Subject: Nursery chest of drawers with a cupboard

Hello,

We sell children's furniture and want a chest of drawers with a cupboard, on legs, for small nurseries. Parents will change a baby on top and keep clothes below. We expect 1,500 a year, packed flat and built at home with hand tools.

It must fit an alcove 1,450 mm wide and reach no more than 660 mm from the wall, handles included. The changing surface should be 750 to 920 mm up. Our pad is 700 x 480 mm and needs a lip at least 30 mm high around it. The child weighs up to 10 kg.

We need at least 1 m² of drawer floor in total, with walls at least 60 mm high and 5 kg of clothes per drawer. Drawers must pull out at least 350 mm, with the back row in reach. The cupboard must hold two storage boxes, 400 x 300 x 270 mm and 8 kg each, one above the other. Later it must take 5 kg of clothes on hangers, hanging 500 mm.

Upright front corners need a radius of at least 40 mm. Leave 100 mm underneath for cleaning. The room is heated, and surfaces get wiped with a damp cloth. Complete weight should stay under 75 kg.

The chest will always be fixed to a masonry wall, so include the fixings. They must cope with skirtings up to 170 mm high and 20 mm thick. Fixed, it must stay up with every drawer open and full and a 25 kg child hanging on one.

Our target is 200 euros at the factory gate, packed. The maker is a mid-sized furniture works with a lathe, veneer press, panel saws, edge bander, CNC routers, and staining and lacquering lines. Metalwork, plating, plastics, glass, upholstery and fittings come from outside suppliers.

Regards,
Product buying

## Design

**What the brief fixes**

- The 480 mm pad sets the depth. Laid front to back, its 700 mm length would pass the 660 mm limit, so it lies along the width.
- Top 10 kg, each drawer 5 kg, each box 8 kg. I design for 110, 60 and 100 N.
- The worst case is tipping: four full drawers out and 250 N on one front.

**Drawers beside the cupboard, not above it**

The two boxes, with a shelf between them and 10 mm of room above each, need 578 mm. With the surface at its 920 mm limit and 100 mm free underneath, 784 mm is left inside. Take off 578 and an 18 mm board, and 188 mm remains. A drawer with 60 mm walls is about 83 mm high, so two rows just fit. But that puts the surface at its upper limit, and the cupboard below would span the whole width and need several doors, which costs more than one.

So a full-height cupboard stands on the right and the drawers on the left. Each drawer is 710.5 x 390 mm inside. Three give 0.83 m², four give 1.11 m². Four it is, with fronts 765 x 186 mm. The chest is 1,280 x 550 x 870 mm without knobs.

**A sunken top as the lip**

The top lies 40 mm below the sides and a rear rim. The top drawer front and the door complete the tray in front, but each takes its part of the lip along when it opens. The pad could also slide sideways in the 1,244 mm long tray. So a fixed rail behind the drawer front and a cross stop pen it in against the left side. Both are 18 mm thick and 40 mm high, and are screwed on from below. Front to back, 514 - 4 of gap - 18 leaves 492 mm for the pad; along the width it has 712 mm.

A rail along the whole front would leave the door in need of a handle. Rail and stop end short of the door, so its raised edge still serves as its pull.

The widest bay of the top spans 817 mm. With 110 N in the middle it sags 110 x 817³ / (48 x 2,500 x 247,860) = 2.0 mm.

**Round corners, and what they do to the drawers**

| Corner | Result |
|---|---|
| Round the side board | 18 mm of board cannot give a 40 mm radius |
| Solid post | Several glued layers; with the same outline, a pair weighs 2.3 kg more |
| Hollow post, 66 mm, radius 50, wall 18 | Chosen: 1 kg each |

The post reaches 48 mm inward from the side board, into the drawers' path. Two pine battens, 50 mm thick, bring the left slides 2 mm past it. A second full side panel would do the same with more than twice the weight.

**Drawers that come right out**

Partial-extension slides leave the back row inside. Full-extension ball slides 400 mm long give 400 mm of travel. A 500 mm slide would fit, but it moves a hanging child 100 mm further out and adds 25 N m of tipping moment.

A full drawer with the child on it puts 25 + 5 + 4 (the drawer) = 34 kg on its slides. A pair 35 mm high, rated for 25 kg, would be overloaded by 9. So the slides are 45 mm high and rated for 45 kg, though they cost more. That covers the weight, but not the leverage of a child on the front (see the weak spots).

Slides need 12.7 to 13.2 mm a side. I allow 13.25 mm between bare boards, and the lacquer takes up the difference. A 3 mm base on a 710 mm span would sag out of its grooves, so a 64 mm bar under the middle halves the span.

**Five legs**

A plinth would block cleaning, so turned legs lift the body 120 mm. The divider brings about 400 N down 204 mm right of centre. On four legs the bottom alone would sag 400 x 797² x 389² / (3 x 2,500 x 233,766 x 1,186) = 18 mm there. A fifth leg stands 30 mm from the divider's centre line.

**Holding it to the wall**

- Each open drawer's 5 kg acts 271 mm ahead of the front feet: 49 x 0.271 = 13 N m.
- The child adds 245 x 0.481 = 118 N m.
- With all drawers and the door open, the chest's own weight resists with about 31 N m (estimate).
- Net: 4 x 13 + 118 - 31 = about 140 N m. At the wall screws, 793 mm up, that is 177 N.

Two slotted steel angles sit under the top. If one took everything, its slotted section would see 177 x 21.5 / 23.25 = 164 MPa in bending, against a yield of 235. The slots reach a wall 8 to 33 mm behind the back. The 20 mm skirting needs 22 mm, including the screw heads. Slots clamp only by friction, and a hard pull could slip them up to 25 mm. So once a bracket is set, a third screw through a round hole locks it to the top.

**Materials and processes at 1,500 a year**

The price rules out solid beech boards. Chipboard is cheaper, but its edges need banding and it cannot be profiled into posts. MDF takes lacquer on eased edges. One 18 mm thickness serves the whole carcass. At 25 mm, its 2.63 m² would add 13.8 kg and break the weight limit.

| Pieces | Material | Process and what it asks |
|---|---|---|
| Bottom, top, sides, divider, rim, shelf, pad's rail and stop | MDF 18 | CNC routed, bored, lacquered; blind bores stop short of the far face |
| Door, drawer fronts, sides, backs, stiffeners | MDF 15 | Routed and bored; only knob holes break the show faces |
| Posts, hinge blocks | Glued-up MDF | Bevelled strip; posts profiled to one constant section |
| Back, drawer bases | Fibreboard 3 | Cut from thin sheet and drilled; plain rectangles, but for two round windows in the back |
| Slide battens | Pine | Sawn, then faced to exact thickness |
| Legs | Beech | Turned, drilled, stained, varnished |
| Hanging tube | Steel 19 x 1 | Sawn, deburred, chromed |

Bought: slides, soft-closing cup hinges, knobs, tube sockets, shelf pins, door buffers, wall brackets and plugs, leg studs and nuts, 39 cam connectors, 36 dowels and the screws.

**Building it**

1. Join posts to sides; fit battens, hinge blocks and slide channels.
2. Screw the pad's rail and stop to the top. Join rim and divider to it, then both sides, then the bottom. Lock the cams.
3. Screw in the legs. Put in the shelf, with the tube stowed behind on the floor.
4. Square the body with the back and its 24 screws.
5. Fix the brackets under the top, then to the wall, through windows in the back. Drill for their locking screws and drive them in.
6. Only then hang the door and insert the drawers.

**Check against the brief**

The chest can't be released until it has heavier slides, and a pair of them has held the child's weight on the front of a full drawer.

| Target | Verdict |
|---|---|
| Alcove 1,450 mm | Met: 1,280 |
| 660 mm from wall | Met: 594 with knobs and the thickest skirting |
| Surface 750 to 920 mm | Met: 830 |
| Pad and 30 mm lip | Met, also with drawers and door open: 712 x 492 mm inside rail and stop, lip 40 |
| 10 kg child on top | Sag 2.0 mm by calculation; joints to be tested |
| Drawer floor 1 m², walls 60 mm | Met: 1.11 m², 72 mm |
| 5 kg per drawer | To be tested |
| Travel 350 mm, back row in reach | Met: 400; the last 5 mm stays under the front above |
| Two boxes, 8 kg each | Fit: 317 mm clear at the narrowest, 318 and 338 high. Load to be tested |
| Hanging 500 mm, 5 kg | Room met: 568 below the tube, with the shelf out. Tube stress 21 MPa; sockets to be tested |
| Corner radius 40 mm | Met: 50 |
| 100 mm underneath | Met: 120 |
| Damp wiping | To be tested on the lacquer |
| Under 75 kg | About 67: carcass boards 35.5, 15 mm boards 16.5, thin panels 5, posts and battens 4, fittings and legs 6. To be weighed |
| Stays up when fixed | To be tested; the sums hold for the steel angles, but not for the slides, which must be heavier. The pull-out of plugs and screws is still to be worked out |
| Skirting 170 x 20 mm | Met: 22 mm needed, 33 within reach; wall screws 793 mm up |
| Flat pack, hand tools | Met: the thickest pieces, the posts, measure 66 mm; the wall and the brackets' locking screws need a drill |
| 200 euros | Not costed: materials, fittings, labour and packing must be priced before release. Served by MDF, one carcass thickness, standard fittings and no door handle |

**Weak spots**

- Unfixed, it topples with four full drawers out: 53 N m against 31. It would fail ASTM F2057, which tests unanchored, so the wall fixing is essential.
- The place of the brackets' locking screws depends on the skirting, so their holes are drilled at home: 2.5 mm wide and 17 mm deep, measured from the bracket's underside. That leaves 4 mm of the top, so the depth must be marked on the drill with tape. If the screws are left out, a hard pull can slip the brackets up to 25 mm.
- The cupboard floor ends 51 mm behind the door, so small things can drop through. A strip along its front edge must close the gap; it isn't in the model yet.
- The slides' 45 kg is for a load spread over the drawer, which acts 209 mm ahead of their fixed ends when open. A child on the front acts 419 mm ahead, so a full drawer bends them like 25 x 419 / 209 + 9 = 59 kg spread out, and they may give way. The chest needs heavier slides, rated for at least those 59 kg, which will cost more and may be thicker; the model still has the 45 kg ones. A pair of the new ones must then be tested with the child's weight on the front.
- Pushing the door past its stop levers the hinge plates. Their screws are 25 mm long for that reason; to be tested.

design.py (build123d, millimetres) builds the pieces and their assembly, and ends with product, the parts list, where each made piece names the folder of its shop programs. Part 1 of 2:

FILE: design.py
"""Flat-pack nursery dresser: four drawers, a cupboard with a shelf, a sunken top and five turned legs. It is screwed to the wall."""
from collections import Counter, namedtuple
from math import radians, tan

from build123d import *

# Body: x runs from its middle, y back from the seam between sides and posts, z up from the floor
WIDTH, DEPTH, HEIGHT = 1280, 550, 870
BOARD, THIN = 18, 15  # MDF of the body, and of door and drawers
PANEL = 3  # fibreboard of back and drawer bases
EASE = 1  # radius on the edges of lacquered boards
POST, POST_R = 66, 50
TRAY = 40  # depth of the sunken top
PAD_L, PAD_PLAY = 700, 12  # a fixed rail and a cross stop pen the changing pad in on the left
PAD_RAIL_X, PAD_STOP_Y = (-510, -230, 50), (20, 415)  # their screws, from below
LEG_H, LEG_D, LEG_R = 120, 48, 15
LEG_IN, LEG_FRONT, LEG_REAR, MID_LEG_X = 47, 24, 48, 174
DRAWERS, FRONT_W, GAP, SIDE_GAP = 4, 765, 2, 3
SETBACK = 4  # of top, divider and slides behind the fronts
SHELF_Z, SHELF_PLAY = 456, 1
PIN_D, PIN_DEEP, PIN_IN = 5, 8, 40  # shelf pins and door buffers
BLOCK, BLOCK_REAR, BLOCK_SCREW_PITCH = 54, 26, 32  # the hinge blocks bring the hinges out level with the post
BLOCK_SCREW_Y = 12  # set back to three diameters from the side's edge
BLOCK_POST_Y = -12  # a third screw, under the hinge plate, goes into the post
BLOCK_BEVEL = 12  # clears the inside of the post
SOCKET_Y, SOCKET_Z, SOCKET_PITCH = 238, 716, 26
SOCKET_T, TUBE_D, TUBE_WALL, TUBE_PLAY = 2.5, 19, 1, 1  # the hanging tube is stowed behind in the cupboard while the shelf is in
BATTEN_W, BATTEN_SCREW_Z = 60, (290, 480, 670)  # the battens bring the left slides out past the post
DRIVER_HOLE = 10  # through the batten to each cam of the post
SLIDE_INSET = 2  # keeps the slides clear of the post, and of the door however it is adjusted
BACK_IN, BACK_LAP = 1, 26
BACK_SCREW_X, BACK_SCREW_Z = (-540, -320, -100, 100, 320, 540), (210, 390, 570, 750)

# Wall anchors: two slotted steel angles under the top, screwed to the wall from inside through windows in the back
BRACKET_L, BRACKET_H, BRACKET_W, BRACKET_T = 110, 35, 20, 3
BRACKET_X, BRACKET_HOLES, WALL_HOLE = 400, (46, 70), 19
LOCK_HOLE = 104  # round, for a third screw that locks the bracket once it is set
BRACKET_REACH, WALL_SLOT = 25, 8  # travel in the slots: out from WALL_GAP to a wall with a skirting, and in height
WALL_GAP, WINDOW_D, WINDOW_DROP, PLUG_D, PLUG_L = 8, 35, 13, 8, 40

X_OUT = WIDTH / 2
X_IN, X_POST = X_OUT - BOARD, X_OUT - POST
X_DOOR = -X_POST + FRONT_W + 2 * SIDE_GAP  # the shut door's free edge
X_BATTEN, X_BAY = -X_POST + SLIDE_INSET, X_DOOR - SLIDE_INSET  # the faces that carry the slides
X_DIV, X_CUPBOARD = X_BAY + BOARD / 2, X_BAY + BOARD
Y_FRONTS = -POST + THIN  # inner face of drawer fronts and shut door
Y_EDGE, Y_BACK = Y_FRONTS + SETBACK, DEPTH - POST - PANEL
Y_RIM = Y_BACK - BOARD
X_STOP, Y_PAD = PAD_L + PAD_PLAY - X_IN, Y_EDGE + BOARD  # the faces of stop and rail that meet the pad
PAD_RAIL_L, PAD_STOP_L = X_POST + X_STOP + BOARD, Y_RIM - Y_PAD - 2 * GAP
Z_FLOOR, Z_UNDER = LEG_H + BOARD, HEIGHT - TRAY - BOARD
Z_TOP = Z_UNDER + BOARD / 2
BODY_H, PACKING, BATTEN_T = HEIGHT - LEG_H, POST - BOARD, X_IN + X_BATTEN
TUBE_L = X_IN - X_CUPBOARD - 2 * (SOCKET_T + TUBE_PLAY)

# Knock-down fittings: cam 15, set 24 from the edge, and dowel 8 x 30
CAM_D, CAM_SET, CAM_Y, POST_CAM_Z = 15, 24, (52, 436), (172, 428, 796)
CAM_UNDER, CAM_PLAY, CAM_ROOM = 4.5, 0.25, 0.5
BOLT_HOLE, BOLT_PILOT, BOLT_THREAD, BOLT_L = 8, 3.5, 5, 11
BOLT_NECK, BOLT_HEAD, BOLT_CATCH = 3.5, 6.5, 2.5
DOWEL_D, DOWEL_L, DOWEL_IN = 8, 30, 10
DOWEL_Y, POST_DOWEL_Z = (84, 404), (204, 845)
LEFT_CAM_Y, LEFT_DOWEL_Y = (100, CAM_Y[1]), (CAM_Y[0], DOWEL_Y[1])  # the left front cams lie clear of the batten
RIM_CAM_Z, RIM_DOWEL_Z, RIM_CAM_X, RIM_DOWEL_X = 850, 825, (-480, 0, 480), (-240, 240)
GRIP = 0.2  # oversize of fluted dowels, and of ribbed pins and bumpers, which are drawn smooth
Screw = namedtuple("Screw", "d length pilot clear")
FITTING_SCREW, LONG_SCREW = Screw(3.5, 12, 2.5, 4), Screw(4, 40, 3, 4.5)
BACK_SCREW, KNOB_SCREW = Screw(3.5, 16, 2.5, 4), Screw(4, 25, None, 4.5)
HEAVY_SCREW, WALL_SCREW = Screw(4, 16, 2.5, 4.5), Screw(5, 50, 3.5, 5.5)
SOCKET_SCREW = Screw(3.5, 16, 2.5, 4)  # countersunk, so that the tube passes it
HINGE_SCREW = Screw(3.5, 25, 2.5, 4)  # long, since a door that is pushed past its stop levers the plate off its block
TIP_ROOM = 1  # under screws, bolts, dowels and pins
X_SUNK, SUNK_D = X_IN - 26, 9  # floor and size of the counterbores in blocks and battens
STEEL = 1.2  # plates of slides and hinges
STUD_D, STUD_WOOD, STUD_OUT, STUD_PILOT, STUD_HOLE = 8, 44, 16, 6, 46  # hanger bolt M8 x 60
NUT_RIB = 0.3  # height of the ribs on the leg nut's barrel
NUT_D, NUT_L, NUT_FLANGE, NUT_LIP = 10, 15, 16, 1.5  # drive-in nut M8; the leg's stud draws its flange down into the bottom

# Drawer: measured from the middle of the front's lower inside edge
FRONT_H = (BODY_H - (DRAWERS - 1) * GAP) / DRAWERS
KNOB_D, KNOB_L, KNOB_PITCH = 10, 22, 450
KNOB_HOLE = KNOB_SCREW.length - THIN + 3
SLIDE_L, SLIDE_H, STROKE = 400, 45, 400  # full-extension ball slide
SLIDE_T = 13.25  # side space between bare boards; four coats of 0.08 leave 12.93, the middle of the slide's 12.7 to 13.2
SLIDE_Y, SLIDE_STOP, RAIL_HOLES = SETBACK, 3, (37, 325)
BATTEN_Y, CHANNEL_PITCH = (85, 341), 32  # from the slide's front end; two screws go into each batten
CHANNEL_HOLES = [y + s * CHANNEL_PITCH / 2 for y in BATTEN_Y for s in (-1, 1)]
BOX_Z, BOX_H, BOX_D, BOX_SIDE_L = 24, 95, 390, 410
BOX_CAM_Z, SLIDE_Z = (62, 104), 83
BASE_Z, GROOVE_W, GROOVE_D, BASE_IN = 44, 3.5, 6, 5
STIFFENER_W, STIFFENER_DOWELS, BASE_SCREW_X = 64, 32, 200
BOX_W = X_BAY - X_BATTEN - 2 * SLIDE_T  # as wide as can pass between post and door
BOX_IN, BOX_BACK_H = BOX_W - 2 * THIN, BOX_Z + BOX_H - BASE_Z - PANEL
GROOVE_Z, FRONT_GROOVE_L = BASE_Z + GROOVE_W / 2, BOX_IN + 2 * (GROOVE_D + GROOVE_W / 2)

# Door, on inset cup hinges: cup 35, cup screws 48 x 6, plate screws 32 apart and 37 behind the door
DOOR_W, DOOR_OPEN, HINGE_IN = X_POST - SIDE_GAP - X_DOOR, 100, 122
DOOR_MOST = 105
CUP_D, CUP_EDGE, CUP_SCREWS, CUP_SCREW_OFF = 35, 3, 48, 6
CUP_DEPTH, CUP_PLAY = 12, 0.5
PLATE_SCREWS, PLATE_SET = 32, 37
BRIDGE_W, BRIDGE_H, ARM_SCREW_Y, ARM_END, HINGE_SLOT = 11, 6, 69, 76, 4  # the arm slides onto the plate's bridge; slots set height and depth
ARM_SCREW = Screw(4, 6, None, 4.2)
POLE_X, POLE_Y = 8.5, 6  # the hinge's links are drawn as one pivot, this far inside the door's outer corner
LINK_W, LINK_R, KNUCKLE_R, HINGE_PIN_D = 14, 20, 2, 2.4
HINGE_Z = (LEG_H + HINGE_IN, HEIGHT - HINGE_IN)
POLE = Vector(X_POST - SIDE_GAP - POLE_X, -POST + POLE_Y)
CUP_X, CUP_Y = POLE_X - CUP_EDGE - CUP_D / 2, THIN - POLE_Y  # from the pivot, with the door shut
PLATE_X, PLATE_Y = X_POST - POLE.X, CUP_Y + PLATE_SET

# Where each wooden piece's origin lies: in the body, in a drawer, or from the door's pivot
HANDS = LEFT, RIGHT = -1, 1
HAND = {LEFT: "Left", RIGHT: "Right"}
X, Y, Z = Vector(1, 0, 0), Vector(0, 1, 0), Vector(0, 0, 1)
MIDDLE, BASE_UP = Align.CENTER, (Align.CENTER, Align.CENTER, Align.MIN)
BOTTOM_AT = Vector(0, Y_BACK / 2, LEG_H + BOARD / 2)
TOP_AT = Vector(0, (Y_EDGE + Y_RIM) / 2, Z_TOP)
RIM_AT = Vector(0, Y_RIM + BOARD / 2, (Z_UNDER + HEIGHT) / 2)
PAD_RAIL_AT = Vector(X_STOP + BOARD - PAD_RAIL_L / 2, Y_PAD - BOARD / 2, HEIGHT - TRAY / 2)
PAD_STOP_AT = Vector(X_STOP + BOARD / 2, (Y_PAD + Y_RIM) / 2, HEIGHT - TRAY / 2)
DIVIDER_AT = Vector(X_DIV, (Y_EDGE + Y_BACK) / 2, (Z_FLOOR + Z_UNDER) / 2)
SHELF_AT = Vector((X_CUPBOARD + X_IN) / 2, Y_BACK / 2, SHELF_Z + BOARD / 2)
SIDE_AT = {s: Vector(s * (X_OUT - BOARD / 2), Y_BACK / 2, (Z_FLOOR + HEIGHT) / 2) for s in HANDS}
POST_AT = {s: Vector(s * X_POST, 0, LEG_H) for s in HANDS}
BACK_Z = (LEG_H + BACK_IN, Z_UNDER + BACK_LAP)
BACK_AT = Vector(0, Y_BACK + PANEL / 2, sum(BACK_Z) / 2)
BATTEN_AT = [Vector(X_BATTEN - BATTEN_T / 2, Y_FRONTS + SLIDE_Y + y, DIVIDER_AT.Z) for y in BATTEN_Y]
TUBE_AT = Pos(SHELF_AT.X, Y_BACK - TUBE_D / 2, Z_FLOOR + TUBE_D / 2) * Rot(0, 90, 0)
BLOCK_AT = [Vector(X_POST + PACKING / 2, BLOCK_REAR - BLOCK / 2, z) for z in HINGE_Z]
LEG_AT = [Vector(s * (X_OUT - LEG_IN), y, LEG_H) for s in HANDS for y in (LEG_FRONT, Y_BACK - LEG_REAR)]
LEG_AT.append(Vector(MID_LEG_X, (LEG_FRONT + Y_BACK - LEG_REAR) / 2, LEG_H))
DRAWER_AT = [Pos((X_BAY + X_BATTEN) / 2, Y_FRONTS, LEG_H + k * (FRONT_H + GAP)) for k in range(DRAWERS)]
FRONT_AT = Vector(0, -THIN / 2, FRONT_H / 2)
BOX_SIDE_AT = {s: Vector(s * (BOX_W - THIN) / 2, BOX_SIDE_L / 2, BOX_Z + BOX_H / 2) for s in HANDS}
BOX_BACK_AT = Vector(0, BOX_D + THIN / 2, BASE_Z + PANEL + BOX_BACK_H / 2)
BASE_AT = Vector(0, (BOX_SIDE_L - BASE_IN) / 2, BASE_Z + PANEL / 2)
STIFFENER_AT = Vector(0, BOX_SIDE_L / 2, BASE_Z - THIN / 2)
SWING = Pos(POLE) * Rot(0, 0, DOOR_OPEN)
DOOR_AT = Vector(POLE_X - DOOR_W / 2, THIN / 2 - POLE_Y, LEG_H + BODY_H / 2)


def seats(points, out, side=None):
    """Places of fittings, with z pointing out of the face that they stand on."""
    return [Location(Plane(origin=p, z_dir=out, x_dir=side)) for p in points]


# A joint: bolts and dowels stand in the face of one board, and enter the edge of the other, which holds the cams.
Joint = namedtuple("Joint", "face edge cams dowels out cam_side")


def joint(face, edge, out, cam_side, point, cams, dowels):
    return Joint(face, edge, seats(map(point, cams), out, cam_side), seats(map(point, dowels), out), out, cam_side)


SIDE_FOOT, TOP_END, RIM_END, POST_SEAM, BOX_CORNER = {}, {}, {}, {}, {}
for s in HANDS:
    upright, inward = f"{HAND[s]} side", -s * X
    rows = (LEFT_CAM_Y, LEFT_DOWEL_Y) if s == LEFT else (CAM_Y, DOWEL_Y)
    SIDE_FOOT[s] = joint("Bottom", upright, Z, inward, lambda y: (SIDE_AT[s].X, y, Z_FLOOR), *rows)
    TOP_END[s] = joint(upright, "Top", inward, -Z, lambda y: (s * X_IN, y, Z_TOP), *rows)
    RIM_END[s] = joint(upright, "Rear rim", inward, Y, lambda z: (s * X_IN, RIM_AT.Y, z), [RIM_CAM_Z], [RIM_DOWEL_Z])
    POST_SEAM[s] = joint(f"{HAND[s]} post", upright, Y, inward, lambda z: (SIDE_AT[s].X, 0, z), POST_CAM_Z, POST_DOWEL_Z)
    BOX_CORNER[s] = joint("Drawer front", f"{HAND[s]} drawer side", Y, -inward, lambda z: (BOX_SIDE_AT[s].X, 0, z), BOX_CAM_Z, [SLIDE_Z])
DIVIDER_FOOT = joint("Bottom", "Divider", Z, X, lambda y: (X_DIV, y, Z_FLOOR), CAM_Y, DOWEL_Y)
DIVIDER_HEAD = joint("Top", "Divider", -Z, X, lambda y: (X_DIV, y, Z_UNDER), CAM_Y, DOWEL_Y)
TOP_REAR = joint("Rear rim", "Top", -Y, -Z, lambda x: (x, Y_RIM, Z_TOP), RIM_CAM_X, RIM_DOWEL_X)
BODY_JOINTS = [*SIDE_FOOT.values(), *TOP_END.values(), *RIM_END.values(), *POST_SEAM.values(), DIVIDER_FOOT, DIVIDER_HEAD, TOP_REAR]
STIFFENER_FRONT = joint("Drawer front", "Stiffener", Y, Z, lambda s: (s * STIFFENER_DOWELS / 2, 0, STIFFENER_AT.Z), [], HANDS)
BOX_JOINTS = [*BOX_CORNER.values(), STIFFENER_FRONT]

# Places of the other fittings and of screws
WALL_X = {LEFT: X_CUPBOARD, RIGHT: X_IN}  # the cupboard's walls
PINS = {s: seats([(WALL_X[s], y, SHELF_Z - PIN_D / 2) for y in (PIN_IN, Y_BACK - PIN_IN)], -s * X, Z) for s in HANDS}
SOCKETS = {s: seats([(WALL_X[s], SOCKET_Y, SOCKET_Z)], -s * X, Z)[0] for s in HANDS}
SOCKET_SCREWS = {s: [SOCKETS[s] * Pos(up, 0, SOCKET_T) for up in (0, SOCKET_PITCH)] for s in HANDS}
BUMPERS = seats([(X_DIV, Y_EDGE, z) for z in HINGE_Z], -Y)
BATTEN_SCREWS = [seats([(-X_SUNK, at.Y, z) for z in BATTEN_SCREW_Z], X) for at in BATTEN_AT]
BLOCK_SCREWS = [seats([(X_SUNK, BLOCK_SCREW_Y, z + s * BLOCK_SCREW_PITCH / 2) for s in HANDS] + [(X_SUNK, BLOCK_POST_Y, z)], -X) for z in HINGE_Z]
HINGE_SCREWS = [seats([(X_POST - STEEL, POLE.Y + PLATE_Y, z + s * PLATE_SCREWS / 2) for s in HANDS], -X) for z in HINGE_Z]
ARM_SCREWS = seats([(X_POST - BRIDGE_H - STEEL, POLE.Y + ARM_SCREW_Y, z) for z in HINGE_Z], -X)
DOOR_SCREWS = seats([(CUP_X - CUP_SCREW_OFF, CUP_Y + STEEL, z + s * CUP_SCREWS / 2) for z in HINGE_Z for s in HANDS], Y)
BACK_SCREWS = seats([(x, Y_BACK + PANEL, z) for x in (SIDE_AT[LEFT].X, X_DIV, SIDE_AT[RIGHT].X) for z in BACK_SCREW_Z]
                    + [(x, Y_BACK + PANEL, z) for x in BACK_SCREW_X for z in (BOTTOM_AT.Z, Z_UNDER + BACK_LAP / 2)], Y)
BRACKET_AT = [Vector(s * BRACKET_X, Y_BACK + PANEL + WALL_GAP, Z_UNDER) for s in HANDS]  # the outer corner, at the wall
BRACKET_SCREWS = seats([at - (0, y, BRACKET_T) for at in BRACKET_AT for y in BRACKET_HOLES], -Z)
LOCK_SCREWS = seats([at - (0, LOCK_HOLE, BRACKET_T) for at in BRACKET_AT], -Z)
PAD_SCREWS = seats([(x, PAD_RAIL_AT.Y, Z_UNDER) for x in PAD_RAIL_X] + [(PAD_STOP_AT.X, y, Z_UNDER) for y in PAD_STOP_Y], -Z)
WALL_SCREWS = seats([at - (0, BRACKET_T, WALL_HOLE) for at in BRACKET_AT], -Y)
SLIDES = {s: Pos(s * (BOX_W / 2 + SLIDE_T), SLIDE_Y, SLIDE_Z) * Rot(0, -s * 90, 0) for s in HANDS}
CHANNEL_SCREWS = {s: [at * SLIDES[s] * Pos(0, y, STEEL) for at in DRAWER_AT for y in CHANNEL_HOLES] for s in HANDS}
RAIL_SCREWS = {s: seats([(s * (BOX_W / 2 + STEEL), SLIDE_Y + y, SLIDE_Z) for y in RAIL_HOLES], s * X) for s in HANDS}
BOX_SCREWS = {s: seats([(s * BOX_W / 2, BOX_BACK_AT.Y, z) for z in BOX_CAM_Z], s * X) for s in HANDS}
BASE_SCREWS = seats([(s * BASE_SCREW_X, BOX_BACK_AT.Y, BASE_Z) for s in HANDS], -Z)
STIFFENER_SCREW = seats([(0, BOX_BACK_AT.Y, BASE_Z - THIN)], -Z)
KNOBS = seats([(s * KNOB_PITCH / 2, -THIN, FRONT_H / 2) for s in HANDS], -Y)
KNOB_SCREWS = seats([(s * KNOB_PITCH / 2, 0, FRONT_H / 2) for s in HANDS], Y)


def cam_seat(bolt, board):
    return bolt * Pos(board / 2, 0, CAM_SET) * Rot(0, 90, 0)


# Features that the boards share
def eased_board(length, width, height):
    fillet(Box(length, width, height).edges(), EASE)


def holes(places, d, depth):
    if places:
        with Locations(*places):
            Hole(d / 2, depth)


def face_holes(*joints):
    holes([at for j in joints for at in j.cams], BOLT_PILOT, BOLT_L + TIP_ROOM)
    holes([at for j in joints for at in j.dowels], DOWEL_D, DOWEL_IN + TIP_ROOM)


def edge_holes(board, *joints):
    holes([cam_seat(at, board) for j in joints for at in j.cams], CAM_D, board / 2 + CAM_UNDER)
    holes([at for j in joints for at in j.cams], BOLT_HOLE, CAM_SET)
    holes([at for j in joints for at in j.dowels], DOWEL_D, DOWEL_L - DOWEL_IN + TIP_ROOM)


def pilots(places, screw):
    holes(places, screw.pilot, screw.length + TIP_ROOM)


def countersinks(places, screw=LONG_SCREW, sunk=0):
    with Locations(*places):
        CounterSinkHole(screw.clear / 2, screw.d, screw.length, 90)
        if sunk:
            Cylinder(SUNK_D / 2, sunk, align=BASE_UP, mode=Mode.SUBTRACT)


# Body
def make_bottom():
    with BuildPart() as bottom:
        eased_board(WIDTH, Y_BACK, BOARD)
        with Locations(-BOTTOM_AT):
            face_holes(*SIDE_FOOT.values(), DIVIDER_FOOT)
            pilots(BACK_SCREWS, BACK_SCREW)
            with Locations(*[at + Z * BOARD for at in LEG_AT]):
                CounterBoreHole(NUT_D / 2, NUT_FLANGE / 2 + 0.25, NUT_LIP, BOARD)
    return bottom.part


def make_top():
    with BuildPart() as top:
        with BuildSketch() as plan:
            Rectangle(2 * X_IN, Y_RIM - Y_EDGE)
            fillet(plan.vertices().group_by(Axis.Y)[0], POST_R - BOARD)
        extrude(amount=BOARD / 2, both=True)
        fillet(top.edges().filter_by(Plane.XY), EASE)
        with Locations(-TOP_AT):
            edge_holes(BOARD, *TOP_END.values(), TOP_REAR)
            face_holes(DIVIDER_HEAD)
            pilots(BRACKET_SCREWS, HEAVY_SCREW)
            pilots(LOCK_SCREWS, HEAVY_SCREW)  # drilled at home, through the brackets, once they are set
            countersinks(PAD_SCREWS)
    return top.part


def make_side(hand):
    with BuildPart() as side:
        eased_board(BOARD, Y_BACK, HEIGHT - Z_FLOOR)
        with Locations(-SIDE_AT[hand]):
            edge_holes(BOARD, SIDE_FOOT[hand], POST_SEAM[hand])
            face_holes(TOP_END[hand], RIM_END[hand])
            pilots(BACK_SCREWS, BACK_SCREW)
            pilots(sum(BATTEN_SCREWS if hand == LEFT else BLOCK_SCREWS, []), LONG_SCREW)
            if hand == RIGHT:
                pilots(SOCKET_SCREWS[RIGHT], SOCKET_SCREW)
                holes(PINS[RIGHT], PIN_D, PIN_DEEP + TIP_ROOM)
    return side.part

def make_post(hand):
    with BuildPart() as post:
        with BuildSketch() as section:
            for size, radius, mode in ((POST, POST_R, Mode.ADD), (PACKING, POST_R - BOARD, Mode.SUBTRACT)):
                with Locations((hand * size / 2, -size / 2)):
                    Rectangle(size, size, mode=mode)
                fillet(section.vertices().sort_by_distance((hand * size, -size, 0))[0], radius)
        extrude(amount=BODY_H)
        free_edges = post.faces().sort_by(Axis.X)[0 if hand == RIGHT else -1].edges().filter_by(Axis.Z)
        fillet(post.faces().sort_by(Axis.Z)[-1].edges() + free_edges, EASE)
        with Locations(-POST_AT[hand]):
            face_holes(POST_SEAM[hand])
            if hand == RIGHT:
                pilots(sum(BLOCK_SCREWS, []), LONG_SCREW)
    return post.part


def make_rear_rim():
    with BuildPart() as rim:
        eased_board(2 * X_IN, BOARD, HEIGHT - Z_UNDER)
        with Locations(-RIM_AT):
            edge_holes(BOARD, *RIM_END.values())
            face_holes(TOP_REAR)
            pilots(BACK_SCREWS, BACK_SCREW)
    return rim.part


def make_pad_rail():
    with BuildPart() as rail:
        eased_board(PAD_RAIL_L, BOARD, TRAY)
        with Locations(-PAD_RAIL_AT):
            pilots(PAD_SCREWS, LONG_SCREW)
    return rail.part


def make_pad_stop():
    with BuildPart() as stop:
        eased_board(BOARD, PAD_STOP_L, TRAY)
        with Locations(-PAD_STOP_AT):
            pilots(PAD_SCREWS, LONG_SCREW)
    return stop.part


def make_divider():
    with BuildPart() as divider:
        eased_board(BOARD, Y_BACK - Y_EDGE, Z_UNDER - Z_FLOOR)
        with Locations(-DIVIDER_AT):
            edge_holes(BOARD, DIVIDER_FOOT, DIVIDER_HEAD)
            pilots(CHANNEL_SCREWS[RIGHT], HEAVY_SCREW)
            pilots(SOCKET_SCREWS[LEFT], SOCKET_SCREW)
            pilots(BACK_SCREWS, BACK_SCREW)
            holes(PINS[LEFT] + BUMPERS, PIN_D, PIN_DEEP + TIP_ROOM)
    return divider.part


def make_shelf():
    with BuildPart() as shelf:
        eased_board(X_IN - X_CUPBOARD - 2 * SHELF_PLAY, Y_BACK - 2 * SHELF_PLAY, BOARD)
    return shelf.part


def make_back():
    with BuildPart() as back:
        Box(WIDTH - 2 * BACK_IN, PANEL, BACK_Z[1] - BACK_Z[0])
        with Locations(-BACK_AT):
            holes(BACK_SCREWS, BACK_SCREW.clear, PANEL)
            holes(seats([at - (0, WALL_GAP, WINDOW_DROP) for at in BRACKET_AT], Y), WINDOW_D, PANEL)
    return back.part


def make_batten():
    with BuildPart() as batten:
        Box(BATTEN_T, BATTEN_W, Z_UNDER - Z_FLOOR - 2 * GAP)
        with Locations(-BATTEN_AT[0]):
            countersinks(BATTEN_SCREWS[0], sunk=BATTEN_T)
            pilots(CHANNEL_SCREWS[LEFT], HEAVY_SCREW)
            holes(seats([(X_BATTEN, CAM_SET, z) for z in POST_CAM_Z], X), DRIVER_HOLE, BATTEN_T)
    return batten.part

def make_hinge_block():
    with BuildPart() as block:
        Box(PACKING, BLOCK, BLOCK)
        chamfer(block.edges().filter_by(Axis.Z).group_by(Axis.X)[-1].sort_by(Axis.Y)[0], BLOCK_BEVEL)
        with Locations(-BLOCK_AT[0]):
            countersinks(BLOCK_SCREWS[0], sunk=PACKING)
            pilots(HINGE_SCREWS[0], HINGE_SCREW)
    return block.part


def make_tube():
    with BuildPart() as tube:
        Cylinder(TUBE_D / 2, TUBE_L)
        Hole(TUBE_D / 2 - TUBE_WALL)
    return tube.part


def make_leg():
    with BuildPart() as leg:
        with BuildSketch(Plane.XZ) as half:
            Rectangle(LEG_D / 2, LEG_H, align=(Align.MIN, Align.MAX))
            fillet(half.vertices().group_by(Axis.X)[-1].sort_by(Axis.Y)[0], LEG_R)
        revolve(axis=Axis.Z)
        Hole(STUD_PILOT / 2, STUD_HOLE)
    return leg.part


def make_door():
    with BuildPart() as door:
        eased_board(DOOR_W, THIN, BODY_H)
        with Locations(-DOOR_AT):
            holes(seats([(CUP_X, CUP_Y, z) for z in HINGE_Z], Y), CUP_D, CUP_DEPTH)
            pilots(DOOR_SCREWS, FITTING_SCREW)
    return door.part


# Drawer
def make_drawer_front():
    with BuildPart() as front:
        eased_board(FRONT_W, THIN, FRONT_H)
        with BuildSketch(Plane.XZ.offset(-THIN / 2)):
            with Locations((0, GROOVE_Z - FRONT_AT.Z)):
                SlotOverall(FRONT_GROOVE_L, GROOVE_W)
        extrude(amount=GROOVE_D, mode=Mode.SUBTRACT)
        with Locations(-FRONT_AT):
            face_holes(*BOX_CORNER.values(), STIFFENER_FRONT)
            holes(KNOB_SCREWS, KNOB_SCREW.clear, THIN)
    return front.part


def make_drawer_side(hand):
    with BuildPart() as side:
        eased_board(THIN, BOX_SIDE_L, BOX_H)
        with Locations(-BOX_SIDE_AT[hand]):
            with Locations((hand * BOX_IN / 2, BOX_SIDE_L / 2, GROOVE_Z)):
                Box(2 * GROOVE_D, BOX_SIDE_L, GROOVE_W, mode=Mode.SUBTRACT)
            edge_holes(THIN, BOX_CORNER[hand])
            countersinks(BOX_SCREWS[hand])
            pilots(RAIL_SCREWS[hand], FITTING_SCREW)
    return side.part


def make_drawer_back():
    with BuildPart() as back:
        eased_board(BOX_IN, THIN, BOX_BACK_H)
        with Locations(-BOX_BACK_AT):
            pilots(BOX_SCREWS[LEFT] + BOX_SCREWS[RIGHT] + STIFFENER_SCREW, LONG_SCREW)
            pilots(BASE_SCREWS, BACK_SCREW)
    return back.part


def make_drawer_base():
    with BuildPart() as base:
        Box(BOX_IN + 2 * BASE_IN, BOX_SIDE_L + BASE_IN, PANEL)
        with Locations(-BASE_AT):
            holes(BASE_SCREWS + STIFFENER_SCREW, LONG_SCREW.clear, THIN + PANEL)
    return base.part


def make_stiffener():
    with BuildPart() as stiffener:
        Box(STIFFENER_W, BOX_SIDE_L, THIN)
        with Locations(-STIFFENER_AT):
            edge_holes(THIN, STIFFENER_FRONT)
            countersinks(STIFFENER_SCREW)
    return stiffener.part


# Bought fittings
def turned(*steps):
    """A round body from (diameter, from z, to z) steps."""
    for d, z0, z1 in steps:
        with Locations((0, 0, z0)):
            Cylinder(d / 2, z1 - z0, align=BASE_UP)


def cross_recess(z, size):
    with Locations(Pos(0, 0, z), Pos(0, 0, z) * Rot(0, 0, 90)):
        Box(size, size / 5, size / 2, mode=Mode.SUBTRACT)


def make_pan_screw(screw, head_d, head_h):
    with BuildPart() as pan:
        turned((screw.d, -screw.length, 0), (head_d, 0, head_h))
        fillet(pan.edges().sort_by(Axis.Z)[-1], head_h * 0.6)
        chamfer(pan.edges().sort_by(Axis.Z)[0], screw.d / 8)
        cross_recess(head_h, screw.d)
    return pan.part


def make_wood_screw(d, length):
    with BuildPart() as screw:
        with BuildSketch(Plane.XZ):
            Polygon((0, 0), (0, -length), (0.15, -length), (d / 2, 1.2 * d - length), (d / 2, -d / 2), (d, 0), align=None)
        revolve(axis=Axis.Z)
        cross_recess(0, d)
    return screw.part


def make_cam(board):  # as locked; its ramp, which draws the bolt in over half a turn, isn't drawn
    with BuildPart() as cam:
        turned((CAM_D - CAM_PLAY, CAM_ROOM - board / 2 - CAM_UNDER, 0))
        with Locations((BOLT_CATCH, 0, -board / 2 + BOLT_HEAD / 2)):  # room for the bolt's head, which the cam hooks
            Box(BOLT_HEAD, BOLT_HEAD + 0.2, board, align=(Align.MAX, MIDDLE, Align.MAX), mode=Mode.SUBTRACT)
        with Locations((0, 0, -board / 2 + BOLT_NECK / 2)):
            Box(CAM_D, BOLT_NECK + 0.2, board, align=(Align.MIN, MIDDLE, Align.MAX), mode=Mode.SUBTRACT)
        cross_recess(0, CAM_D / 2)
    return cam.part


def make_cam_bolt():
    with BuildPart() as bolt:
        turned((BOLT_THREAD, -BOLT_L, 0), (BOLT_HOLE - 0.5, 0, CAM_SET - CAM_D / 2 - 0.5), (BOLT_NECK, 0, CAM_SET),
               (BOLT_HEAD, CAM_SET - BOLT_CATCH, CAM_SET + 1))
    return bolt.part


def make_dowel():
    with BuildPart() as dowel:
        turned((DOWEL_D + GRIP, -DOWEL_IN, DOWEL_L - DOWEL_IN))
        chamfer(dowel.edges().filter_by(GeomType.CIRCLE), 1)
    return dowel.part


def make_shelf_pin():  # x points up
    with BuildPart() as pin:
        turned((PIN_D + GRIP, -PIN_DEEP, 0))
        with Locations((PIN_D / 2, 0, 0)):
            Box(2, 8, 11, align=(Align.MAX, MIDDLE, Align.MIN))
    return pin.part


def make_leg_nut():
    with BuildPart() as nut:
        with BuildSketch() as barrel:  # its ribs bite into the board, and keep it from turning
            Circle(NUT_D / 2)
            with PolarLocations(NUT_D / 2, 12):
                RegularPolygon(NUT_RIB, 3)
        extrude(barrel.sketch, amount=-NUT_L)
        turned((NUT_FLANGE, -NUT_LIP, 0))
        Hole(STUD_D / 2)
    return nut.part


def make_stud():
    with BuildPart() as stud:
        turned((STUD_D, -STUD_WOOD, STUD_OUT))
    return stud.part


def make_knob():
    with BuildPart() as knob:
        turned((KNOB_D, 0, KNOB_L))
        fillet(knob.edges().sort_by(Axis.Z)[-1], 0.4 * KNOB_D)
        Hole(KNOB_SCREW.d / 2, KNOB_HOLE)
    return knob.part


def make_bumper():
    with BuildPart() as bumper:
        turned((PIN_D + GRIP, -PIN_DEEP, 0), (8, 0, SETBACK))
    return bumper.part


def make_wall_bracket():
    with BuildPart() as bracket:
        with BuildSketch(Plane.YZ) as section:
            Rectangle(BRACKET_L, BRACKET_H, align=Align.MAX)
            with Locations((-BRACKET_T, -BRACKET_T)):
                Rectangle(BRACKET_L, BRACKET_H, align=Align.MAX, mode=Mode.SUBTRACT)
            for corner, radius in ((0, 2 * BRACKET_T), (-BRACKET_T, BRACKET_T)):
                fillet(section.vertices().sort_by_distance((corner, corner, 0))[0], radius)
        extrude(amount=BRACKET_W / 2, both=True)
        with BuildSketch():  # both screws clamp in one slot, whose closed end stops the front one at full reach
            near, far = BRACKET_HOLES[0], BRACKET_HOLES[1] + BRACKET_REACH
            with Locations((0, -(near + far) / 2)):
                SlotCenterToCenter(far - near, HEAVY_SCREW.clear, rotation=90)
            with Locations((0, -LOCK_HOLE)):
                Circle(HEAVY_SCREW.clear / 2)
        extrude(amount=-BRACKET_T, mode=Mode.SUBTRACT)
        with BuildSketch(Plane.XZ):
            with Locations((0, -WALL_HOLE)):
                SlotCenterToCenter(WALL_SLOT, WALL_SCREW.clear, rotation=90)
        extrude(amount=BRACKET_T, mode=Mode.SUBTRACT)
    return bracket.part


def make_wall_plug():
    with BuildPart() as plug:
        turned((PLUG_D, -PLUG_L, 0))
        Hole(WALL_SCREW.pilot / 2)
    return plug.part


def make_socket():  # takes a 19 hanging tube when the shelf is left out; x points up
    with BuildPart() as socket:
        with BuildSketch() as plate:
            Circle(12)
            with Locations((SOCKET_PITCH, 0)):
                Circle(5)
            Polygon((6, 10.4), (6, -10.4), (SOCKET_PITCH - 7, -4), (SOCKET_PITCH, -5), (SOCKET_PITCH, 5), (SOCKET_PITCH - 7, 4), align=None)
        extrude(amount=SOCKET_T)
        with BuildSketch():
            Circle(12)
            Circle(9.7, mode=Mode.SUBTRACT)
            Rectangle(12, 19.4, align=(Align.MIN, MIDDLE), mode=Mode.SUBTRACT)
        extrude(amount=12)
        countersinks([(up, 0, SOCKET_T) for up in (0, SOCKET_PITCH)], SOCKET_SCREW)
    return socket.part


def slide_member(bands, hollows, start, end):
    """A length of slide, from a section of (width, from z, to z) bands; z = 0 is the face that carries the slide."""
    with BuildSketch(Plane.XZ.offset(-end)) as section:
        for group, mode in ((bands, Mode.ADD), (hollows, Mode.SUBTRACT)):
            for width, z0, z1 in group:
                with Locations((0, (z0 + z1) / 2)):
                    Rectangle(width, z1 - z0, mode=mode)
    extrude(section.sketch, amount=end - start)


def make_slide_channel():
    with BuildPart() as channel:
        slide_member([(SLIDE_H, 0, 10)], [(42.6, STEEL, 8.8), (38, 8.8, 10)], 0, SLIDE_L)
        with Locations((0, SLIDE_L - SLIDE_STOP / 2, 0)):  # buffer; its rubber grip on the shut drawer isn't drawn
            Box(24, SLIDE_STOP, 10, align=BASE_UP)
        with Locations((-9, SLIDE_STOP / 2, 0), (9, SLIDE_STOP / 2, 0)):  # tabs, which stop the middle member
            Box(6, SLIDE_STOP, 4, align=BASE_UP)
        holes([(0, y) for y in CHANNEL_HOLES], HEAVY_SCREW.clear, STEEL)
    return channel.part


def make_slide_middle():  # with its two ball cages, and holes for the screwdriver
    with BuildPart() as middle:
        slide_member([(42.4, 1.3, 8.7), (34, 8.7, 11)], [(36, 1.3, 4.2), (31, 5.4, 9.8), (25, 9.8, 11)], SLIDE_STOP, SLIDE_L - SLIDE_STOP)
        with Locations(*[(x, STROKE / 2 + 1.5 * SLIDE_STOP, 1.3) for x in (-9, 9)], (0, 1.5 * SLIDE_STOP, 4.2)):  # lugs for tabs and latch
            Box(8, SLIDE_STOP, 3, align=BASE_UP)
        holes([(0, y) for y in CHANNEL_HOLES], 10, SLIDE_T)
    return middle.part


def make_slide_rail():
    with BuildPart() as rail:
        slide_member([(30.8, 5.5, 9.7), (24.6, 9.7, SLIDE_T)], [(22.2, 5.5, SLIDE_T - STEEL)], 0, SLIDE_L - SLIDE_STOP)
        with Locations((0, SLIDE_STOP / 2, 4)):  # tab, which pushes the middle member home
            Box(14.6, SLIDE_STOP, SLIDE_T - 4, align=BASE_UP)
        holes([(0, y) for y in RAIL_HOLES], FITTING_SCREW.clear, SLIDE_T)
    return rail.part


def make_slide_latch():  # springs over the middle member's lug on the way in, and meets it on the way out
    root = SLIDE_T - STEEL
    with BuildPart() as latch:
        with BuildSketch(Plane.YZ):
            Polygon((0, 6), (40, root - STEEL), (52, root - STEEL), (52, root), (40, root), (10, 8.6), (0, 8.6), align=None)
            with Locations((0, 7.4)):  # release lever: ahead of the middle member when the drawer is out
                Rectangle(20, STEEL, align=(Align.MAX, Align.MIN))
        extrude(amount=4, both=True)
    return latch.part


def make_hinge_plate():  # about the pivot
    with BuildPart() as plate:
        with BuildSketch(Plane.YZ.offset(PLATE_X)):
            with Locations((PLATE_Y, 0)):
                RectangleRounded(18, PLATE_SCREWS + 18, 5)
                with GridLocations(0, PLATE_SCREWS, 1, 2):
                    SlotCenterToCenter(HINGE_SLOT, HINGE_SCREW.clear, rotation=90, mode=Mode.SUBTRACT)
        extrude(amount=-STEEL)
        with Locations((PLATE_X, ARM_END, 0)):
            Box(BRIDGE_H, ARM_END - PLATE_Y, BRIDGE_W, align=(Align.MAX, Align.MAX, MIDDLE))
        holes(seats([(PLATE_X - BRIDGE_H, ARM_SCREW_Y, 0)], -X), ARM_SCREW.d, BRIDGE_H)
    return plate.part

def make_hinge_arm():  # arm and links as one piece, about the pivot
    foot, seat = PLATE_X - 2 * STEEL, PLATE_X - BRIDGE_H
    with BuildPart() as arm:
        with BuildSketch():
            Circle(LINK_R)
            Circle(LINK_R - 4, mode=Mode.SUBTRACT)
            Polygon((0, 0), (-6, LINK_R), (-LINK_R, LINK_R), (-LINK_R, 0), align=None, mode=Mode.INTERSECT)
            Rectangle(LINK_R, KNUCKLE_R, align=Align.MAX)
            Circle(KNUCKLE_R)
            Circle(HINGE_PIN_D / 2 + 0.05, mode=Mode.SUBTRACT)
            Polygon((-4.6, 15.3), (2, 17), (foot, 32), (foot, ARM_END), (seat - STEEL, ARM_END), (seat - STEEL, 60),
                    (0, 60), (-3, 46), (-12, 24), (-12, 14), align=None)
        extrude(amount=LINK_W / 2, both=True)
        with Locations((seat, PLATE_Y - HINGE_SLOT, 0)):
            Box(BRIDGE_H, ARM_END, BRIDGE_W + 0.2, align=(Align.MIN, Align.MIN, MIDDLE), mode=Mode.SUBTRACT)
        with BuildSketch(Plane.YZ.offset(seat)):
            with Locations((ARM_SCREW_Y, 0)):
                SlotCenterToCenter(HINGE_SLOT, ARM_SCREW.clear)
        extrude(amount=-STEEL, mode=Mode.SUBTRACT)
        with Locations(*seats([(0, PLATE_Y, 0)], -X)):  # screw that sets the door sideways
            turned((8, 0, 5))
            cross_recess(5, 5)
    return arm.part


def make_hinge_cup():  # about the pivot; the link meets the cup's rim when the door is fully open
    rim_x = (CUP_Y + STEEL) * tan(radians(DOOR_MOST - 90))
    with BuildPart() as cup:
        with BuildSketch(Plane.XZ.offset(-CUP_Y)):
            with Locations((CUP_X, 0)):
                Circle((CUP_D - CUP_PLAY) / 2)
        extrude(amount=CUP_DEPTH - CUP_PLAY)
        with BuildSketch(Plane.XZ.offset(-CUP_Y)):
            with Locations((CUP_X, 0)):
                Circle(CUP_D / 2 + 1)
            with Locations((CUP_X - CUP_SCREW_OFF - 3, 0)):
                RectangleRounded(20, CUP_SCREWS + 14, 6)
        extrude(amount=-STEEL)
        with BuildSketch(Plane.XZ.offset(KNUCKLE_R + 0.1)):
            with Locations((rim_x, 0)):
                Rectangle(LINK_R, LINK_W + 0.4, align=(Align.MAX, MIDDLE))
            with Locations((CUP_X - CUP_SCREW_OFF, 0)):
                RectangleRounded(15, 22, 4)
        extrude(amount=-THIN, mode=Mode.SUBTRACT)
        Cylinder(HINGE_PIN_D / 2, LINK_W + 1)
        holes(seats([(CUP_X - CUP_SCREW_OFF, CUP_Y, s * CUP_SCREWS / 2) for s in HANDS], Y), FITTING_SCREW.clear, STEEL)
    return cup.part


if __name__ == "__main__":
    def copies(piece, places):
        return [Location(at) * piece for at in places]

    def in_drawers(places):
        return [drawer * Location(at) for drawer in DRAWER_AT for at in places]

    def both(by_hand):
        return by_hand[LEFT] + by_hand[RIGHT]

    body_bolts, box_bolts = ([at for j in joints for at in j.cams] for joints in (BODY_JOINTS, BOX_JOINTS))
    body_dowels, box_dowels = ([at for j in joints for at in j.dowels] for joints in (BODY_JOINTS, BOX_JOINTS))
    fitting_screw, flange_screw = make_pan_screw(FITTING_SCREW, 7, 2.4), make_pan_screw(BACK_SCREW, 10, 2)
    heavy_screw, long_screw = make_pan_screw(HEAVY_SCREW, 8, 2.4), make_wood_screw(LONG_SCREW.d, LONG_SCREW.length)
    hinges = [POLE + Z * z for z in HINGE_Z]
    slides = in_drawers(SLIDES.values())

    assembly = Compound(children=[
        Location(BOTTOM_AT) * make_bottom(),  # Bottom-1
        Location(TOP_AT) * make_top(),  # Top-1
        Location(SIDE_AT[LEFT]) * make_side(LEFT),  # Left side-1
        Location(SIDE_AT[RIGHT]) * make_side(RIGHT),  # Right side-1
        Location(POST_AT[LEFT]) * make_post(LEFT),  # Left post-1
        Location(POST_AT[RIGHT]) * make_post(RIGHT),  # Right post-1
        Location(RIM_AT) * make_rear_rim(),  # Rear rim-1
        Location(PAD_RAIL_AT) * make_pad_rail(),  # Pad rail-1
        Location(PAD_STOP_AT) * make_pad_stop(),  # Pad stop-1
        Location(DIVIDER_AT) * make_divider(),  # Divider-1
        Location(SHELF_AT) * make_shelf(),  # Shelf-1
        Location(BACK_AT) * make_back(),  # Back-1
        SWING * Location(DOOR_AT) * make_door(),  # Door-1
        TUBE_AT * make_tube(),  # Hanging tube-1
        *copies(make_batten(), BATTEN_AT),  # Slide batten
        *copies(make_hinge_block(), BLOCK_AT),  # Hinge block
        *copies(make_leg(), LEG_AT),  # Leg
        *copies(make_drawer_front(), in_drawers([FRONT_AT])),  # Drawer front
        *copies(make_drawer_side(LEFT), in_drawers([BOX_SIDE_AT[LEFT]])),  # Left drawer side
        *copies(make_drawer_side(RIGHT), in_drawers([BOX_SIDE_AT[RIGHT]])),  # Right drawer side
        *copies(make_drawer_back(), in_drawers([BOX_BACK_AT])),  # Drawer back
        *copies(make_drawer_base(), in_drawers([BASE_AT])),  # Drawer base
        *copies(make_stiffener(), in_drawers([STIFFENER_AT])),  # Stiffener
        *copies(make_knob(), in_drawers(KNOBS)),  # Knob
        *copies(make_pan_screw(KNOB_SCREW, 8, 3.1), in_drawers(KNOB_SCREWS)),  # Knob screw
        *copies(make_slide_channel(), slides),  # Slide channel
        *copies(make_slide_middle(), slides),  # Slide middle
        *copies(make_slide_rail(), slides),  # Slide rail

        *copies(make_slide_latch(), [at * Pos(0, STROKE / 2 + 2 * SLIDE_STOP) for at in slides]),  # Slide latch
        *copies(make_hinge_plate(), hinges),  # Hinge plate
        *copies(make_hinge_arm(), hinges),  # Hinge arm
        *copies(make_hinge_cup(), [SWING * Pos(0, 0, z) for z in HINGE_Z]),  # Hinge cup
        *copies(make_socket(), SOCKETS.values()),  # Tube socket
        *copies(make_wall_bracket(), BRACKET_AT),  # Wall bracket
        *copies(make_wall_plug(), [at * Pos(0, 0, -BRACKET_T) for at in WALL_SCREWS]),  # Wall plug
        *copies(make_bumper(), BUMPERS),  # Door bumper
        *copies(make_shelf_pin(), both(PINS)),  # Shelf pin
        *copies(make_stud(), LEG_AT),  # Leg stud
        *copies(make_leg_nut(), [at + Z * BOARD for at in LEG_AT]),  # Leg nut
        *copies(make_cam(BOARD), [cam_seat(at, BOARD) for at in body_bolts]),  # Body cam
        *copies(make_cam(THIN), in_drawers([cam_seat(at, THIN) for at in box_bolts])),  # Drawer cam
        *copies(make_cam_bolt(), body_bolts + in_drawers(box_bolts)),  # Cam bolt
        *copies(make_dowel(), body_dowels + in_drawers(box_dowels)),  # Dowel
        *copies(flange_screw, BACK_SCREWS),  # Back screw
        *copies(flange_screw, in_drawers(BASE_SCREWS)),  # Base screw
        *copies(long_screw, in_drawers(STIFFENER_SCREW)),  # Stiffener screw
        *copies(long_screw, sum(BATTEN_SCREWS + BLOCK_SCREWS, [])),  # Block screw
        *copies(long_screw, PAD_SCREWS),  # Pad screw
        *copies(long_screw, in_drawers(both(BOX_SCREWS))),  # Drawer screw
        *copies(heavy_screw, both(CHANNEL_SCREWS)),  # Channel screw
        *copies(heavy_screw, BRACKET_SCREWS + LOCK_SCREWS),  # Bracket screw
        *copies(make_pan_screw(WALL_SCREW, 10, 3.5), WALL_SCREWS),  # Wall screw
        *copies(fitting_screw, in_drawers(both(RAIL_SCREWS))),  # Rail screw
        *copies(make_wood_screw(SOCKET_SCREW.d, SOCKET_SCREW.length), both(SOCKET_SCREWS)),  # Socket screw
        *copies(make_pan_screw(ARM_SCREW, 8, 3.1), ARM_SCREWS),  # Arm screw
        *copies(make_pan_screw(HINGE_SCREW, 7, 2.4), sum(HINGE_SCREWS, [])),  # Plate screw
        *copies(fitting_screw, [SWING * at for at in DOOR_SCREWS]),  # Cup screw
    ])

    # Names of copies
    def named(piece, first, last):
        return [f"{piece}-{n}" for n in range(first, last + 1)]

    def lot(piece, k, count):
        """The k-th lot of so many copies."""
        return named(piece, k * count + 1, (k + 1) * count)

    def take(piece, count):
        """The next copies that no joint has yet."""
        taken[piece] += count
        return named(piece, taken[piece] - count + 1, taken[piece])

    Kit, taken = namedtuple("Kit", "joint face edge cams bolts dowels"), Counter()
    kits = [Kit(j, f"{j.face}-{n}", f"{j.edge}-{n}", take(cam, len(j.cams)), take("Cam bolt", len(j.cams)), take("Dowel", len(j.dowels)))
            for cam, joints, count in (("Body cam", BODY_JOINTS, 1), ("Drawer cam", BOX_JOINTS, DRAWERS))
            for n in range(1, count + 1) for j in joints]

    # Steps of assembly
    def put(names, way, travel=60):
        return {"put": names if isinstance(names, list) else [names], "from": way, "travel": travel}

    def inside(names, way, opening):
        """Comes in through an opening first."""
        return {"put": names, "path": [way * 100, opening * HEIGHT]}

    def prepare(board):
        """Takes a board, and stands the bolts and dowels in its face."""
        return [{"put": [board]}] + [put(kit.bolts + kit.dowels, kit.joint.out) for kit in kits if kit.face == board]

    def lock(*boards, opening=Y):
        """Turns the cams in the joint between two boards."""
        return [inside(kit.cams, kit.joint.cam_side, opening) for kit in kits if {kit.face, kit.edge} == set(boards)]

    def side_steps(hand):
        side, post = f"{HAND[hand]} side-1", f"{HAND[hand]} post-1"
        return [{"group": post, "steps": prepare(post)}, *prepare(side), put(f"@{post}", -Y), *lock(side, post)]

    def channel_steps(hand):
        first = HANDS.index(hand)
        return [*[put([f"Slide channel-{n}", f"Slide middle-{n}"], -hand * X) for n in range(first + 1, 2 * DRAWERS + 1, 2)],
                put(lot("Channel screw", first, len(CHANNEL_SCREWS[hand])), -hand * X)]

    def drawer_steps(k):
        front, left, right = (f"{name}-{k + 1}" for name in ("Drawer front", "Left drawer side", "Right drawer side"))
        steps = [*prepare(front), put([left, right, f"Stiffener-{k + 1}"], Y), *lock(front, left), *lock(front, right),
                 put(f"Drawer base-{k + 1}", Y, BOX_SIDE_L), put(f"Drawer back-{k + 1}", Y),
                 put(lot("Base screw", k, 2) + lot("Stiffener screw", k, 1), -Z),
                 put(lot("Knob", k, 2), -Y), inside(lot("Knob screw", k, 2), Y, Z)]
        for n, hand in enumerate(HANDS, 2 * k):
            steps += [put(lot("Drawer screw", n, 2) + lot("Slide rail", n, 1) + lot("Slide latch", n, 1), hand * X),
                      put(lot("Rail screw", n, 2), hand * X)]
        return steps

    # Motion
    def stage(name, on, slide):
        """One of the two stages of a telescopic slide."""
        return {"name": name, "type": "slide", "on": on, "moves": name, "axis": -Y, "range": [0, STROKE / 2],
                "at": (slide * Pos(0, SLIDE_L / 2, SLIDE_T / 2)).position}

    def drawn(n, stroke):
        return {f"{name} {n}": stroke / 2 for name in ("left middle", "right middle", "drawer")}

    # Bought pieces
    def fitting(name, material, finish, **more):
        return {"bought": name, "material": material, "finish": finish, **more}

    def thread(d, pitch, top, bottom, male=True):
        return {"male": male, "d": d, "pitch": pitch, "from": [0, 0, top], "to": [0, 0, bottom]}

    def chipboard_screw(head, screw):
        return fitting(f"{head} chipboard screw {screw.d} x {screw.length}", "steel", "nickel steel",
                       threads=[thread(screw.d, -1.6, 0, -screw.length)])

    BOARDS = ["Bottom", "Top", "Left side", "Right side", "Left post", "Right post", "Rear rim", "Divider", "Shelf", "Pad rail", "Pad stop",
              "Back", "Door", "Hinge block", "Drawer front", "Left drawer side", "Right drawer side", "Drawer back", "Drawer base", "Stiffener"]
    SLIDE = "telescopic ball slide 400 x 45, full extension, 45 kg, with release lever and hold-in buffer"
    HINGE = "soft-closing slide-on cup hinge 35, inset, 105 degrees"
    NUMBERS, LEGS, OFF_DOOR = range(1, DRAWERS + 1), len(LEG_AT), Y.rotate(Axis.Z, DOOR_OPEN)

    product = {
        "name": "Chest of drawers with cupboard",
        "yearly": 1500,
        "pieces": {
            **{name: {"folder": name.lower().replace(" ", "_"), "material": "MDF", "finish": "#e0dacd paint"} for name in BOARDS},
            "Slide batten": {"folder": "slide_batten", "material": "pine", "finish": "pine"},
            "Hanging tube": {"folder": "hanging_tube", "material": "mild steel S235", "finish": "chrome"},
            "Leg": {"folder": "leg", "material": "beech", "finish": "mahogany"},  # stained that colour, then varnished
            "Knob": fitting("peg knob 10 x 22, M4", "zinc", "nickel steel", threads=[thread(KNOB_SCREW.d, 0.7, KNOB_HOLE, 0, male=False)]),
            "Slide channel": fitting(SLIDE, "steel", "zinc steel", grams=160),
            "Slide middle": fitting(SLIDE, "steel", "zinc steel", grams=170),
            "Slide rail": fitting(SLIDE, "steel", "zinc steel", grams=120),
            "Slide latch": fitting(SLIDE, "acetal (POM)", "black plastic", flexible=True),
            "Hinge plate": fitting("cross mounting plate 32 for a slide-on hinge", "steel", "nickel steel", grams=15, threads=[
                thread(ARM_SCREW.d, 0.7, 0, 0, male=False) | {"from": [PLATE_X - BRIDGE_H, ARM_SCREW_Y, 0], "to": [PLATE_X, ARM_SCREW_Y, 0]}]),
            "Hinge arm": fitting(HINGE, "steel", "nickel steel", grams=40),
            "Hinge cup": fitting(HINGE, "steel", "nickel steel", grams=25),
            "Tube socket": fitting("wardrobe tube socket 19", "zinc", "chrome"),
            "Wall bracket": fitting("slotted angle bracket 110 x 35 x 20 x 3, with a round hole 4.5", "steel", "zinc steel"),
            "Wall plug": fitting("nylon wall plug 8 x 40", "PA6", "grey plastic"),
            "Door bumper": fitting("push-in door buffer 8 x 4 for a 5 hole", "PVC", "white plastic"),
            "Shelf pin": fitting("spoon shelf pin 5", "steel", "nickel steel"),
            "Leg stud": fitting("hanger bolt M8 x 60", "steel", "zinc steel",
                                threads=[thread(STUD_D, 1.25, STUD_OUT, 0), thread(STUD_D, -3, 0, -STUD_WOOD)]),
            "Leg nut": fitting("flanged drive-in nut M8 x 15", "steel", "brass", threads=[thread(STUD_D, 1.25, 0, -NUT_L, male=False)]),
            "Body cam": fitting("connector cam 15 for 18 board", "zinc", "dark grey paint"),
            "Drawer cam": fitting("connector cam 15 for 15 board", "zinc", "dark grey paint"),
            "Cam bolt": fitting("connector bolt 24, thread 5 x 11", "steel", "zinc steel", threads=[thread(BOLT_THREAD, -1.8, 0, -BOLT_L)]),
            "Dowel": fitting("fluted dowel 8 x 30", "beech", "beech"),
            "Knob screw": {"bought": "ISO7045 M4x25"},
            "Arm screw": {"bought": "ISO7045 M4x6", "finish": "nickel steel"},
            "Socket screw": {"bought": "WOOD 3.5x16"},
            "Wall screw": chipboard_screw("pan-head", WALL_SCREW),
            "Plate screw": chipboard_screw("pan-head", HINGE_SCREW),
            **{f"{name} screw": {"bought": "WOOD 4x40"} for name in ("Block", "Drawer", "Stiffener", "Pad")},
            **{f"{name} screw": chipboard_screw("flange-head", BACK_SCREW) for name in ("Back", "Base")},
            **{f"{name} screw": chipboard_screw("low pan-head", HEAVY_SCREW) for name in ("Channel", "Bracket")},
            **{f"{name} screw": chipboard_screw("pan-head", FITTING_SCREW) for name in ("Rail", "Cup")},
        },
        "bodies": {
            "body": ["Bottom-1"],
            "door": ["Door-1", *named("Hinge cup", 1, 2), *named("Cup screw", 1, 4)],
            **{f"left middle {n}": [f"Slide middle-{2 * n - 1}"] for n in NUMBERS},
            **{f"right middle {n}": [f"Slide middle-{2 * n}"] for n in NUMBERS},
            **{f"drawer {n}": [copy for step in drawer_steps(n - 1) for copy in step["put"]] for n in NUMBERS},
        },
        "joins": [
            # the cams and their bolts hold the boards together, and friction keeps each cam set; the dowels only locate and take shear
            *[[pin, board, "press"] for kit in kits for pin in kit.dowels for board in (kit.face, kit.edge)],
            *[[pin, wall, "press"] for k, wall in enumerate(("Divider-1", "Right side-1")) for pin in lot("Shelf pin", k, 2)],
            *[[nut, "Bottom-1", "press"] for nut in named("Leg nut", 1, LEGS)],
            *[[bumper, "Divider-1", "press"] for bumper in named("Door bumper", 1, 2)],
            *[["Shelf-1", pin, "rests"] for pin in named("Shelf pin", 1, 4)],
            ["Hanging tube-1", "Bottom-1", "rests"],
        ],
        "joints": [
            # each hinge's own spring and damper pull the door shut and hold it on the bumpers
            {"name": "door", "type": "hinge", "on": "body", "moves": "door", "at": POLE + Z * HINGE_Z[0], "axis": Z,
             "range": [-DOOR_OPEN, DOOR_MOST - DOOR_OPEN], "holds_by": ["Hinge cup-1", "Hinge arm-1"]},
            # a drawer rides on both middle members and takes them along; with both release levers pressed it comes right out
            *[stage(f"left middle {n}", "body", slides[2 * n - 2]) for n in NUMBERS],
            *[stage(f"drawer {n}", f"left middle {n}", slides[2 * n - 2]) for n in NUMBERS],
            *[stage(f"right middle {n}", "body", slides[2 * n - 1]) | {"after": {f"drawer {n}": STROKE / 2}} for n in NUMBERS],
        ],
        "stops": [
            {"joint": "door", "at": -DOOR_OPEN, "between": ["Door-1", "Door bumper-1"]},
            {"joint": "door", "at": DOOR_MOST - DOOR_OPEN, "between": ["Hinge cup-1", "Hinge arm-1"]},
            *[{"joint": f"{name} {n}", "at": STROKE / 2, "between": [f"Slide middle-{copy}", f"Slide {other}-{copy}"]} for n in NUMBERS
              for name, copy, other in (("left middle", 2 * n - 1, "channel"), ("right middle", 2 * n, "channel"), ("drawer", 2 * n - 1, "latch"))],
        ],
